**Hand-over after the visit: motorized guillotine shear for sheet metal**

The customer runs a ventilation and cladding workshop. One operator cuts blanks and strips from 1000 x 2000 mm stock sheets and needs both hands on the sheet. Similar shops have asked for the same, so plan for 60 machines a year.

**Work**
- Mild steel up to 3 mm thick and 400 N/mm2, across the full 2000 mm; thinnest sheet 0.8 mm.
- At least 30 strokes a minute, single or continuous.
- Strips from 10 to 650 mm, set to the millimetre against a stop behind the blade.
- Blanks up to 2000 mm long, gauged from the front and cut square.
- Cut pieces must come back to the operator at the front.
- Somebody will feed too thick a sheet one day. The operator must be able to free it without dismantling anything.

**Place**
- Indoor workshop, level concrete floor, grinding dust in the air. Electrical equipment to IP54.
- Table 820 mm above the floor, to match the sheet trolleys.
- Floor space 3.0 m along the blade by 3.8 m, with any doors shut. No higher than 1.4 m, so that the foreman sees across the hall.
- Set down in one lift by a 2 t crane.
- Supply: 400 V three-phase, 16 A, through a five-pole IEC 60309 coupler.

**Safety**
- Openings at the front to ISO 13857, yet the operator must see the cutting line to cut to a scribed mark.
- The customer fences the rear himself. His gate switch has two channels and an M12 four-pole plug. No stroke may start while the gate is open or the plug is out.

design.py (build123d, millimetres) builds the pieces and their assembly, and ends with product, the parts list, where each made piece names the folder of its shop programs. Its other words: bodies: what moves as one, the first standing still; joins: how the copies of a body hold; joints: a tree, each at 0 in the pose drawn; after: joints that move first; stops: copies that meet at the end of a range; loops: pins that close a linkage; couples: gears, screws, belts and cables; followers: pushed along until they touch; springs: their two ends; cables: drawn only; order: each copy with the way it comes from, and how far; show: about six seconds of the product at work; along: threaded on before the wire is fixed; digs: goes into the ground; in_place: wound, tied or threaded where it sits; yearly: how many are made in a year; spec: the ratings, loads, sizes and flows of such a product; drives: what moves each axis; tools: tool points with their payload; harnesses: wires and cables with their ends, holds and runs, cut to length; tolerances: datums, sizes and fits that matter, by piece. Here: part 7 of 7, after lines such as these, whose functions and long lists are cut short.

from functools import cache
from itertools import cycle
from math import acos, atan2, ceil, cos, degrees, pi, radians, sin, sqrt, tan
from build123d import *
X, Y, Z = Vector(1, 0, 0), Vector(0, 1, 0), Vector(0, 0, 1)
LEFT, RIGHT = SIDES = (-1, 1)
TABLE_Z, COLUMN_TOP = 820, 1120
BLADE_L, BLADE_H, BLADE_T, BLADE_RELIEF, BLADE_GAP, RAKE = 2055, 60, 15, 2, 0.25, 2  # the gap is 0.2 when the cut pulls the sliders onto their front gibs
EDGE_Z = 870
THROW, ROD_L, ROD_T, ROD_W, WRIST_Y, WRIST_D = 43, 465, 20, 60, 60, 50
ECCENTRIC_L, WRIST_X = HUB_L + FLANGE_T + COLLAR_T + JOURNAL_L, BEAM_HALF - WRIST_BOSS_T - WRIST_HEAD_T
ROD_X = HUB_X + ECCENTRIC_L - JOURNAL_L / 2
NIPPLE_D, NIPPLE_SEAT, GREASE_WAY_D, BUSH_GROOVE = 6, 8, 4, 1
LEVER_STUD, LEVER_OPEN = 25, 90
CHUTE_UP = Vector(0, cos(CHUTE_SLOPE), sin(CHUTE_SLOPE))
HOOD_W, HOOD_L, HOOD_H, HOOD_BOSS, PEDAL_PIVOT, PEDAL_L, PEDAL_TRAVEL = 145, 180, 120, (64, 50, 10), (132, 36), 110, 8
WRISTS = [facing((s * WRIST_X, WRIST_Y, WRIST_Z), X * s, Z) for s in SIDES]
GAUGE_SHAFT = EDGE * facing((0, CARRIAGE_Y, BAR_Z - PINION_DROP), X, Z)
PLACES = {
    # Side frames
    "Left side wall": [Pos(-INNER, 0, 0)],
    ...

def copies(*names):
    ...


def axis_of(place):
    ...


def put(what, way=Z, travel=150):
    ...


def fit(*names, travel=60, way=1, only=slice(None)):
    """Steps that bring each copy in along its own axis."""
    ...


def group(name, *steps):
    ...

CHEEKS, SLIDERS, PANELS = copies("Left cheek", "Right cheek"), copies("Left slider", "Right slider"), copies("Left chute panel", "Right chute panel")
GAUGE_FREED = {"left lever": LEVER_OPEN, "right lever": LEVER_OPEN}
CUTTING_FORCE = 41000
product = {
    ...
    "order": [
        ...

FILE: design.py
        put("@cabinet", X), *fit("Sealing washer", "Cabinet screw", "Conduit grommet"), put("@panel", X, 300), *fit("Mounting plate screw"),
        put("Toothed washer-3", X), put("Earth washer-3", X), put("Earth screw", X),
        put(copies("Door switch", "Door switch plunger"), X), *fit("Door switch screw"),
        put(copies("Main switch plate", "Main switch knob"), -Y),
        *[put(copies("Stop button collar", "Emergency stop button")[k::2], axis_of(place)) for k, place in enumerate(PLACES["Stop button collar"])],
        put(copies("Selector collar", "Selector knob")), *fit("Reset button", "Main switch body", "Contact block", "Supply inlet", "Inlet screw", travel=30),
        *fit("Gland", "Gland nut", only=slice(1, None), travel=20), *fit("Fence socket", "Socket nut", travel=20),
        put(copies("Foot switch hood", "Foot switch pedal")),
        *fit("Duct lid"), put("@door", Z, 30), *fit("Supply coupler"),
        # Covers and chute
        *[step for k, s in enumerate(SIDES) for step in (
            group(f"cover {k + 1}", put(f"Rear inner cover-{k + 1}"), *fit("Seam nut", only=slice(2 * k, 2 * k + 2))),
            {"put": [f"@cover {k + 1}"], "path": [(-15 * s, 0, 0), (0, 400, 0)]})],
        put("Column cover", Y), put(copies("Left inner cover", "Right inner cover"), -Y, 450), *fit("Cover screw", "Seam screw", travel=20),
        *[put(copy, Z, 45) for copy in copies("Anchor stud", "Anchor washer", "Anchor nut")],
        group("chute", put("Chute tray"), put("Chute ridge", -Z), put("Chute hook", -Z), put("Chute foot", -Z), *[put(copy) for copy in PANELS]),
        {"put": ["@chute"], "path": [X.cross(CHUTE_UP) * 92, CHUTE_UP * 570, X.cross(CHUTE_UP) * -60, CHUTE_UP * 550]},
        put("Chute bracket", -Z), *fit("Bracket screw", "Hook screw"),
        {"put": ["Gear cover-1"], "path": [(0, 0, -60), (0, -500, 0)]}, *fit("Gear cover screw", only=slice(2)),
        {"put": copies("Gear cover screw")[2:], "path": [(0, 40, 0), (0, 0, 120)]},
        # Back gauge
        group("gauge", put("Gauge shaft"), *fit("Gauge pinion", way=-1), *fit("Pinion pin"),
              *[step for k, (s, side) in enumerate(zip(SIDES, ("Left", "Right"))) for step in (
                  group(f"{side} rack", put(f"{side} carriage"), put(f"Gauge bar-{k + 1}", Y, 500)),
                  put(f"@{side} rack", axis_of(GAUGE_SHAFT) * s))],
              *fit("Dial wheel", "Dial set screw", travel=40), *fit("Index plate", "Index screw", "Gauge lever", "Bar end stop", "Bar end screw"),
              put("Stop rod", -Y), *fit("End washer", "Gauge lock washer", "End screw", only=slice(2)),
              put("Stop rail", -Y), *fit("Gauge lock washer", "Rail bolt", only=slice(-2, None), travel=22),
              put("Stop face", -Y), *fit("Stop face screw")),
        put("@gauge", Y, 400), *fit("Bar clamp screw", travel=200),
        # Side stops and squaring arm
        put("Left side stop", -Y, 450), put("Right side stop", -Y, 450), *fit("Side stop screw", travel=25),
        group("post", put("Post plate"), put("Post"), put("Post head")),
        group("arm", put("Arm guide"), put("Arm scale"), put("Arm ledge", -Z), *fit("Ledge screw"), put("Slot stop pin"),
              put("T-nut", -Y, 1550), put("Arm stop"), put("Arm stop lever")),
        put("Post base"), put("Post stud"), put(copies("Lower levelling nut")[4:]), put("@post"), put(copies("Upper levelling nut")[4:]),
        put("@arm"), *fit("Arm screw", "Post bolt"), *fit("Arm dowel", travel=80),
    ],
    "show": [
        {"move": {"main switch": -90, **GAUGE_FREED, "arm lever": LEVER_OPEN}, "seconds": 0.5},
        {"move": {"dial": 1440, "pull-out": 250, "arm stop": 600}, "seconds": 1.4},
        {"move": {"left lever": 0, "right lever": 0, "arm lever": 0, "pedal": PEDAL_TRAVEL}, "seconds": 0.5},
        {"move": {"crank": 720}, "seconds": 3.5, "steady": True},
        {"move": {"pedal": 0}, "seconds": 0.3},
    ],
    "spec": {
        "volts": 400, "watts": 5000,
        "ip": 54,  # of cabinet, motor, lamp and foot switch; the inlet is IP67
        "grams": 1379000,
        "size": [2610, 3310, 1230],
        "mates": [["Arm guide-1", "T-slot 12"], ["Eccentric-1", "keyed hub 70"], ["Small sprocket-1", "keyed hub 40"]],
        "flows": [{"of": "grease", "in": (place * Pos(0, 0, NIPPLE_SEAT)).position,
                   "out": (place * Pos(0, WRIST_D / 2 - GREASE_WAY_D, ROD_X - WRIST_X)).position, "bore": GREASE_WAY_D / 2} for place in WRISTS],
        # A full cut takes 1800 N m for a third of the turn: 510 N m at the gearbox and 8.7 kN in the chain. The motor gives twice its steady
        # torque for that half second, even on mains a tenth low, and that is what is rated here.
        "work": [{"drive": "crank", "by": "motor", "out": "beam", "travel": 88, "newtons": CUTTING_FORCE, "rated": 2120000}],
        "loads": [{"on": "Blade-1", "newtons": CUTTING_FORCE, "way": -Z, "at": (0, -BLADE_T / 2, TABLE_Z)},
                  {"on": "Blade-2", "newtons": CUTTING_FORCE, "way": Z, "at": (0, BLADE_T / 2, EDGE_Z)}],
    },
}
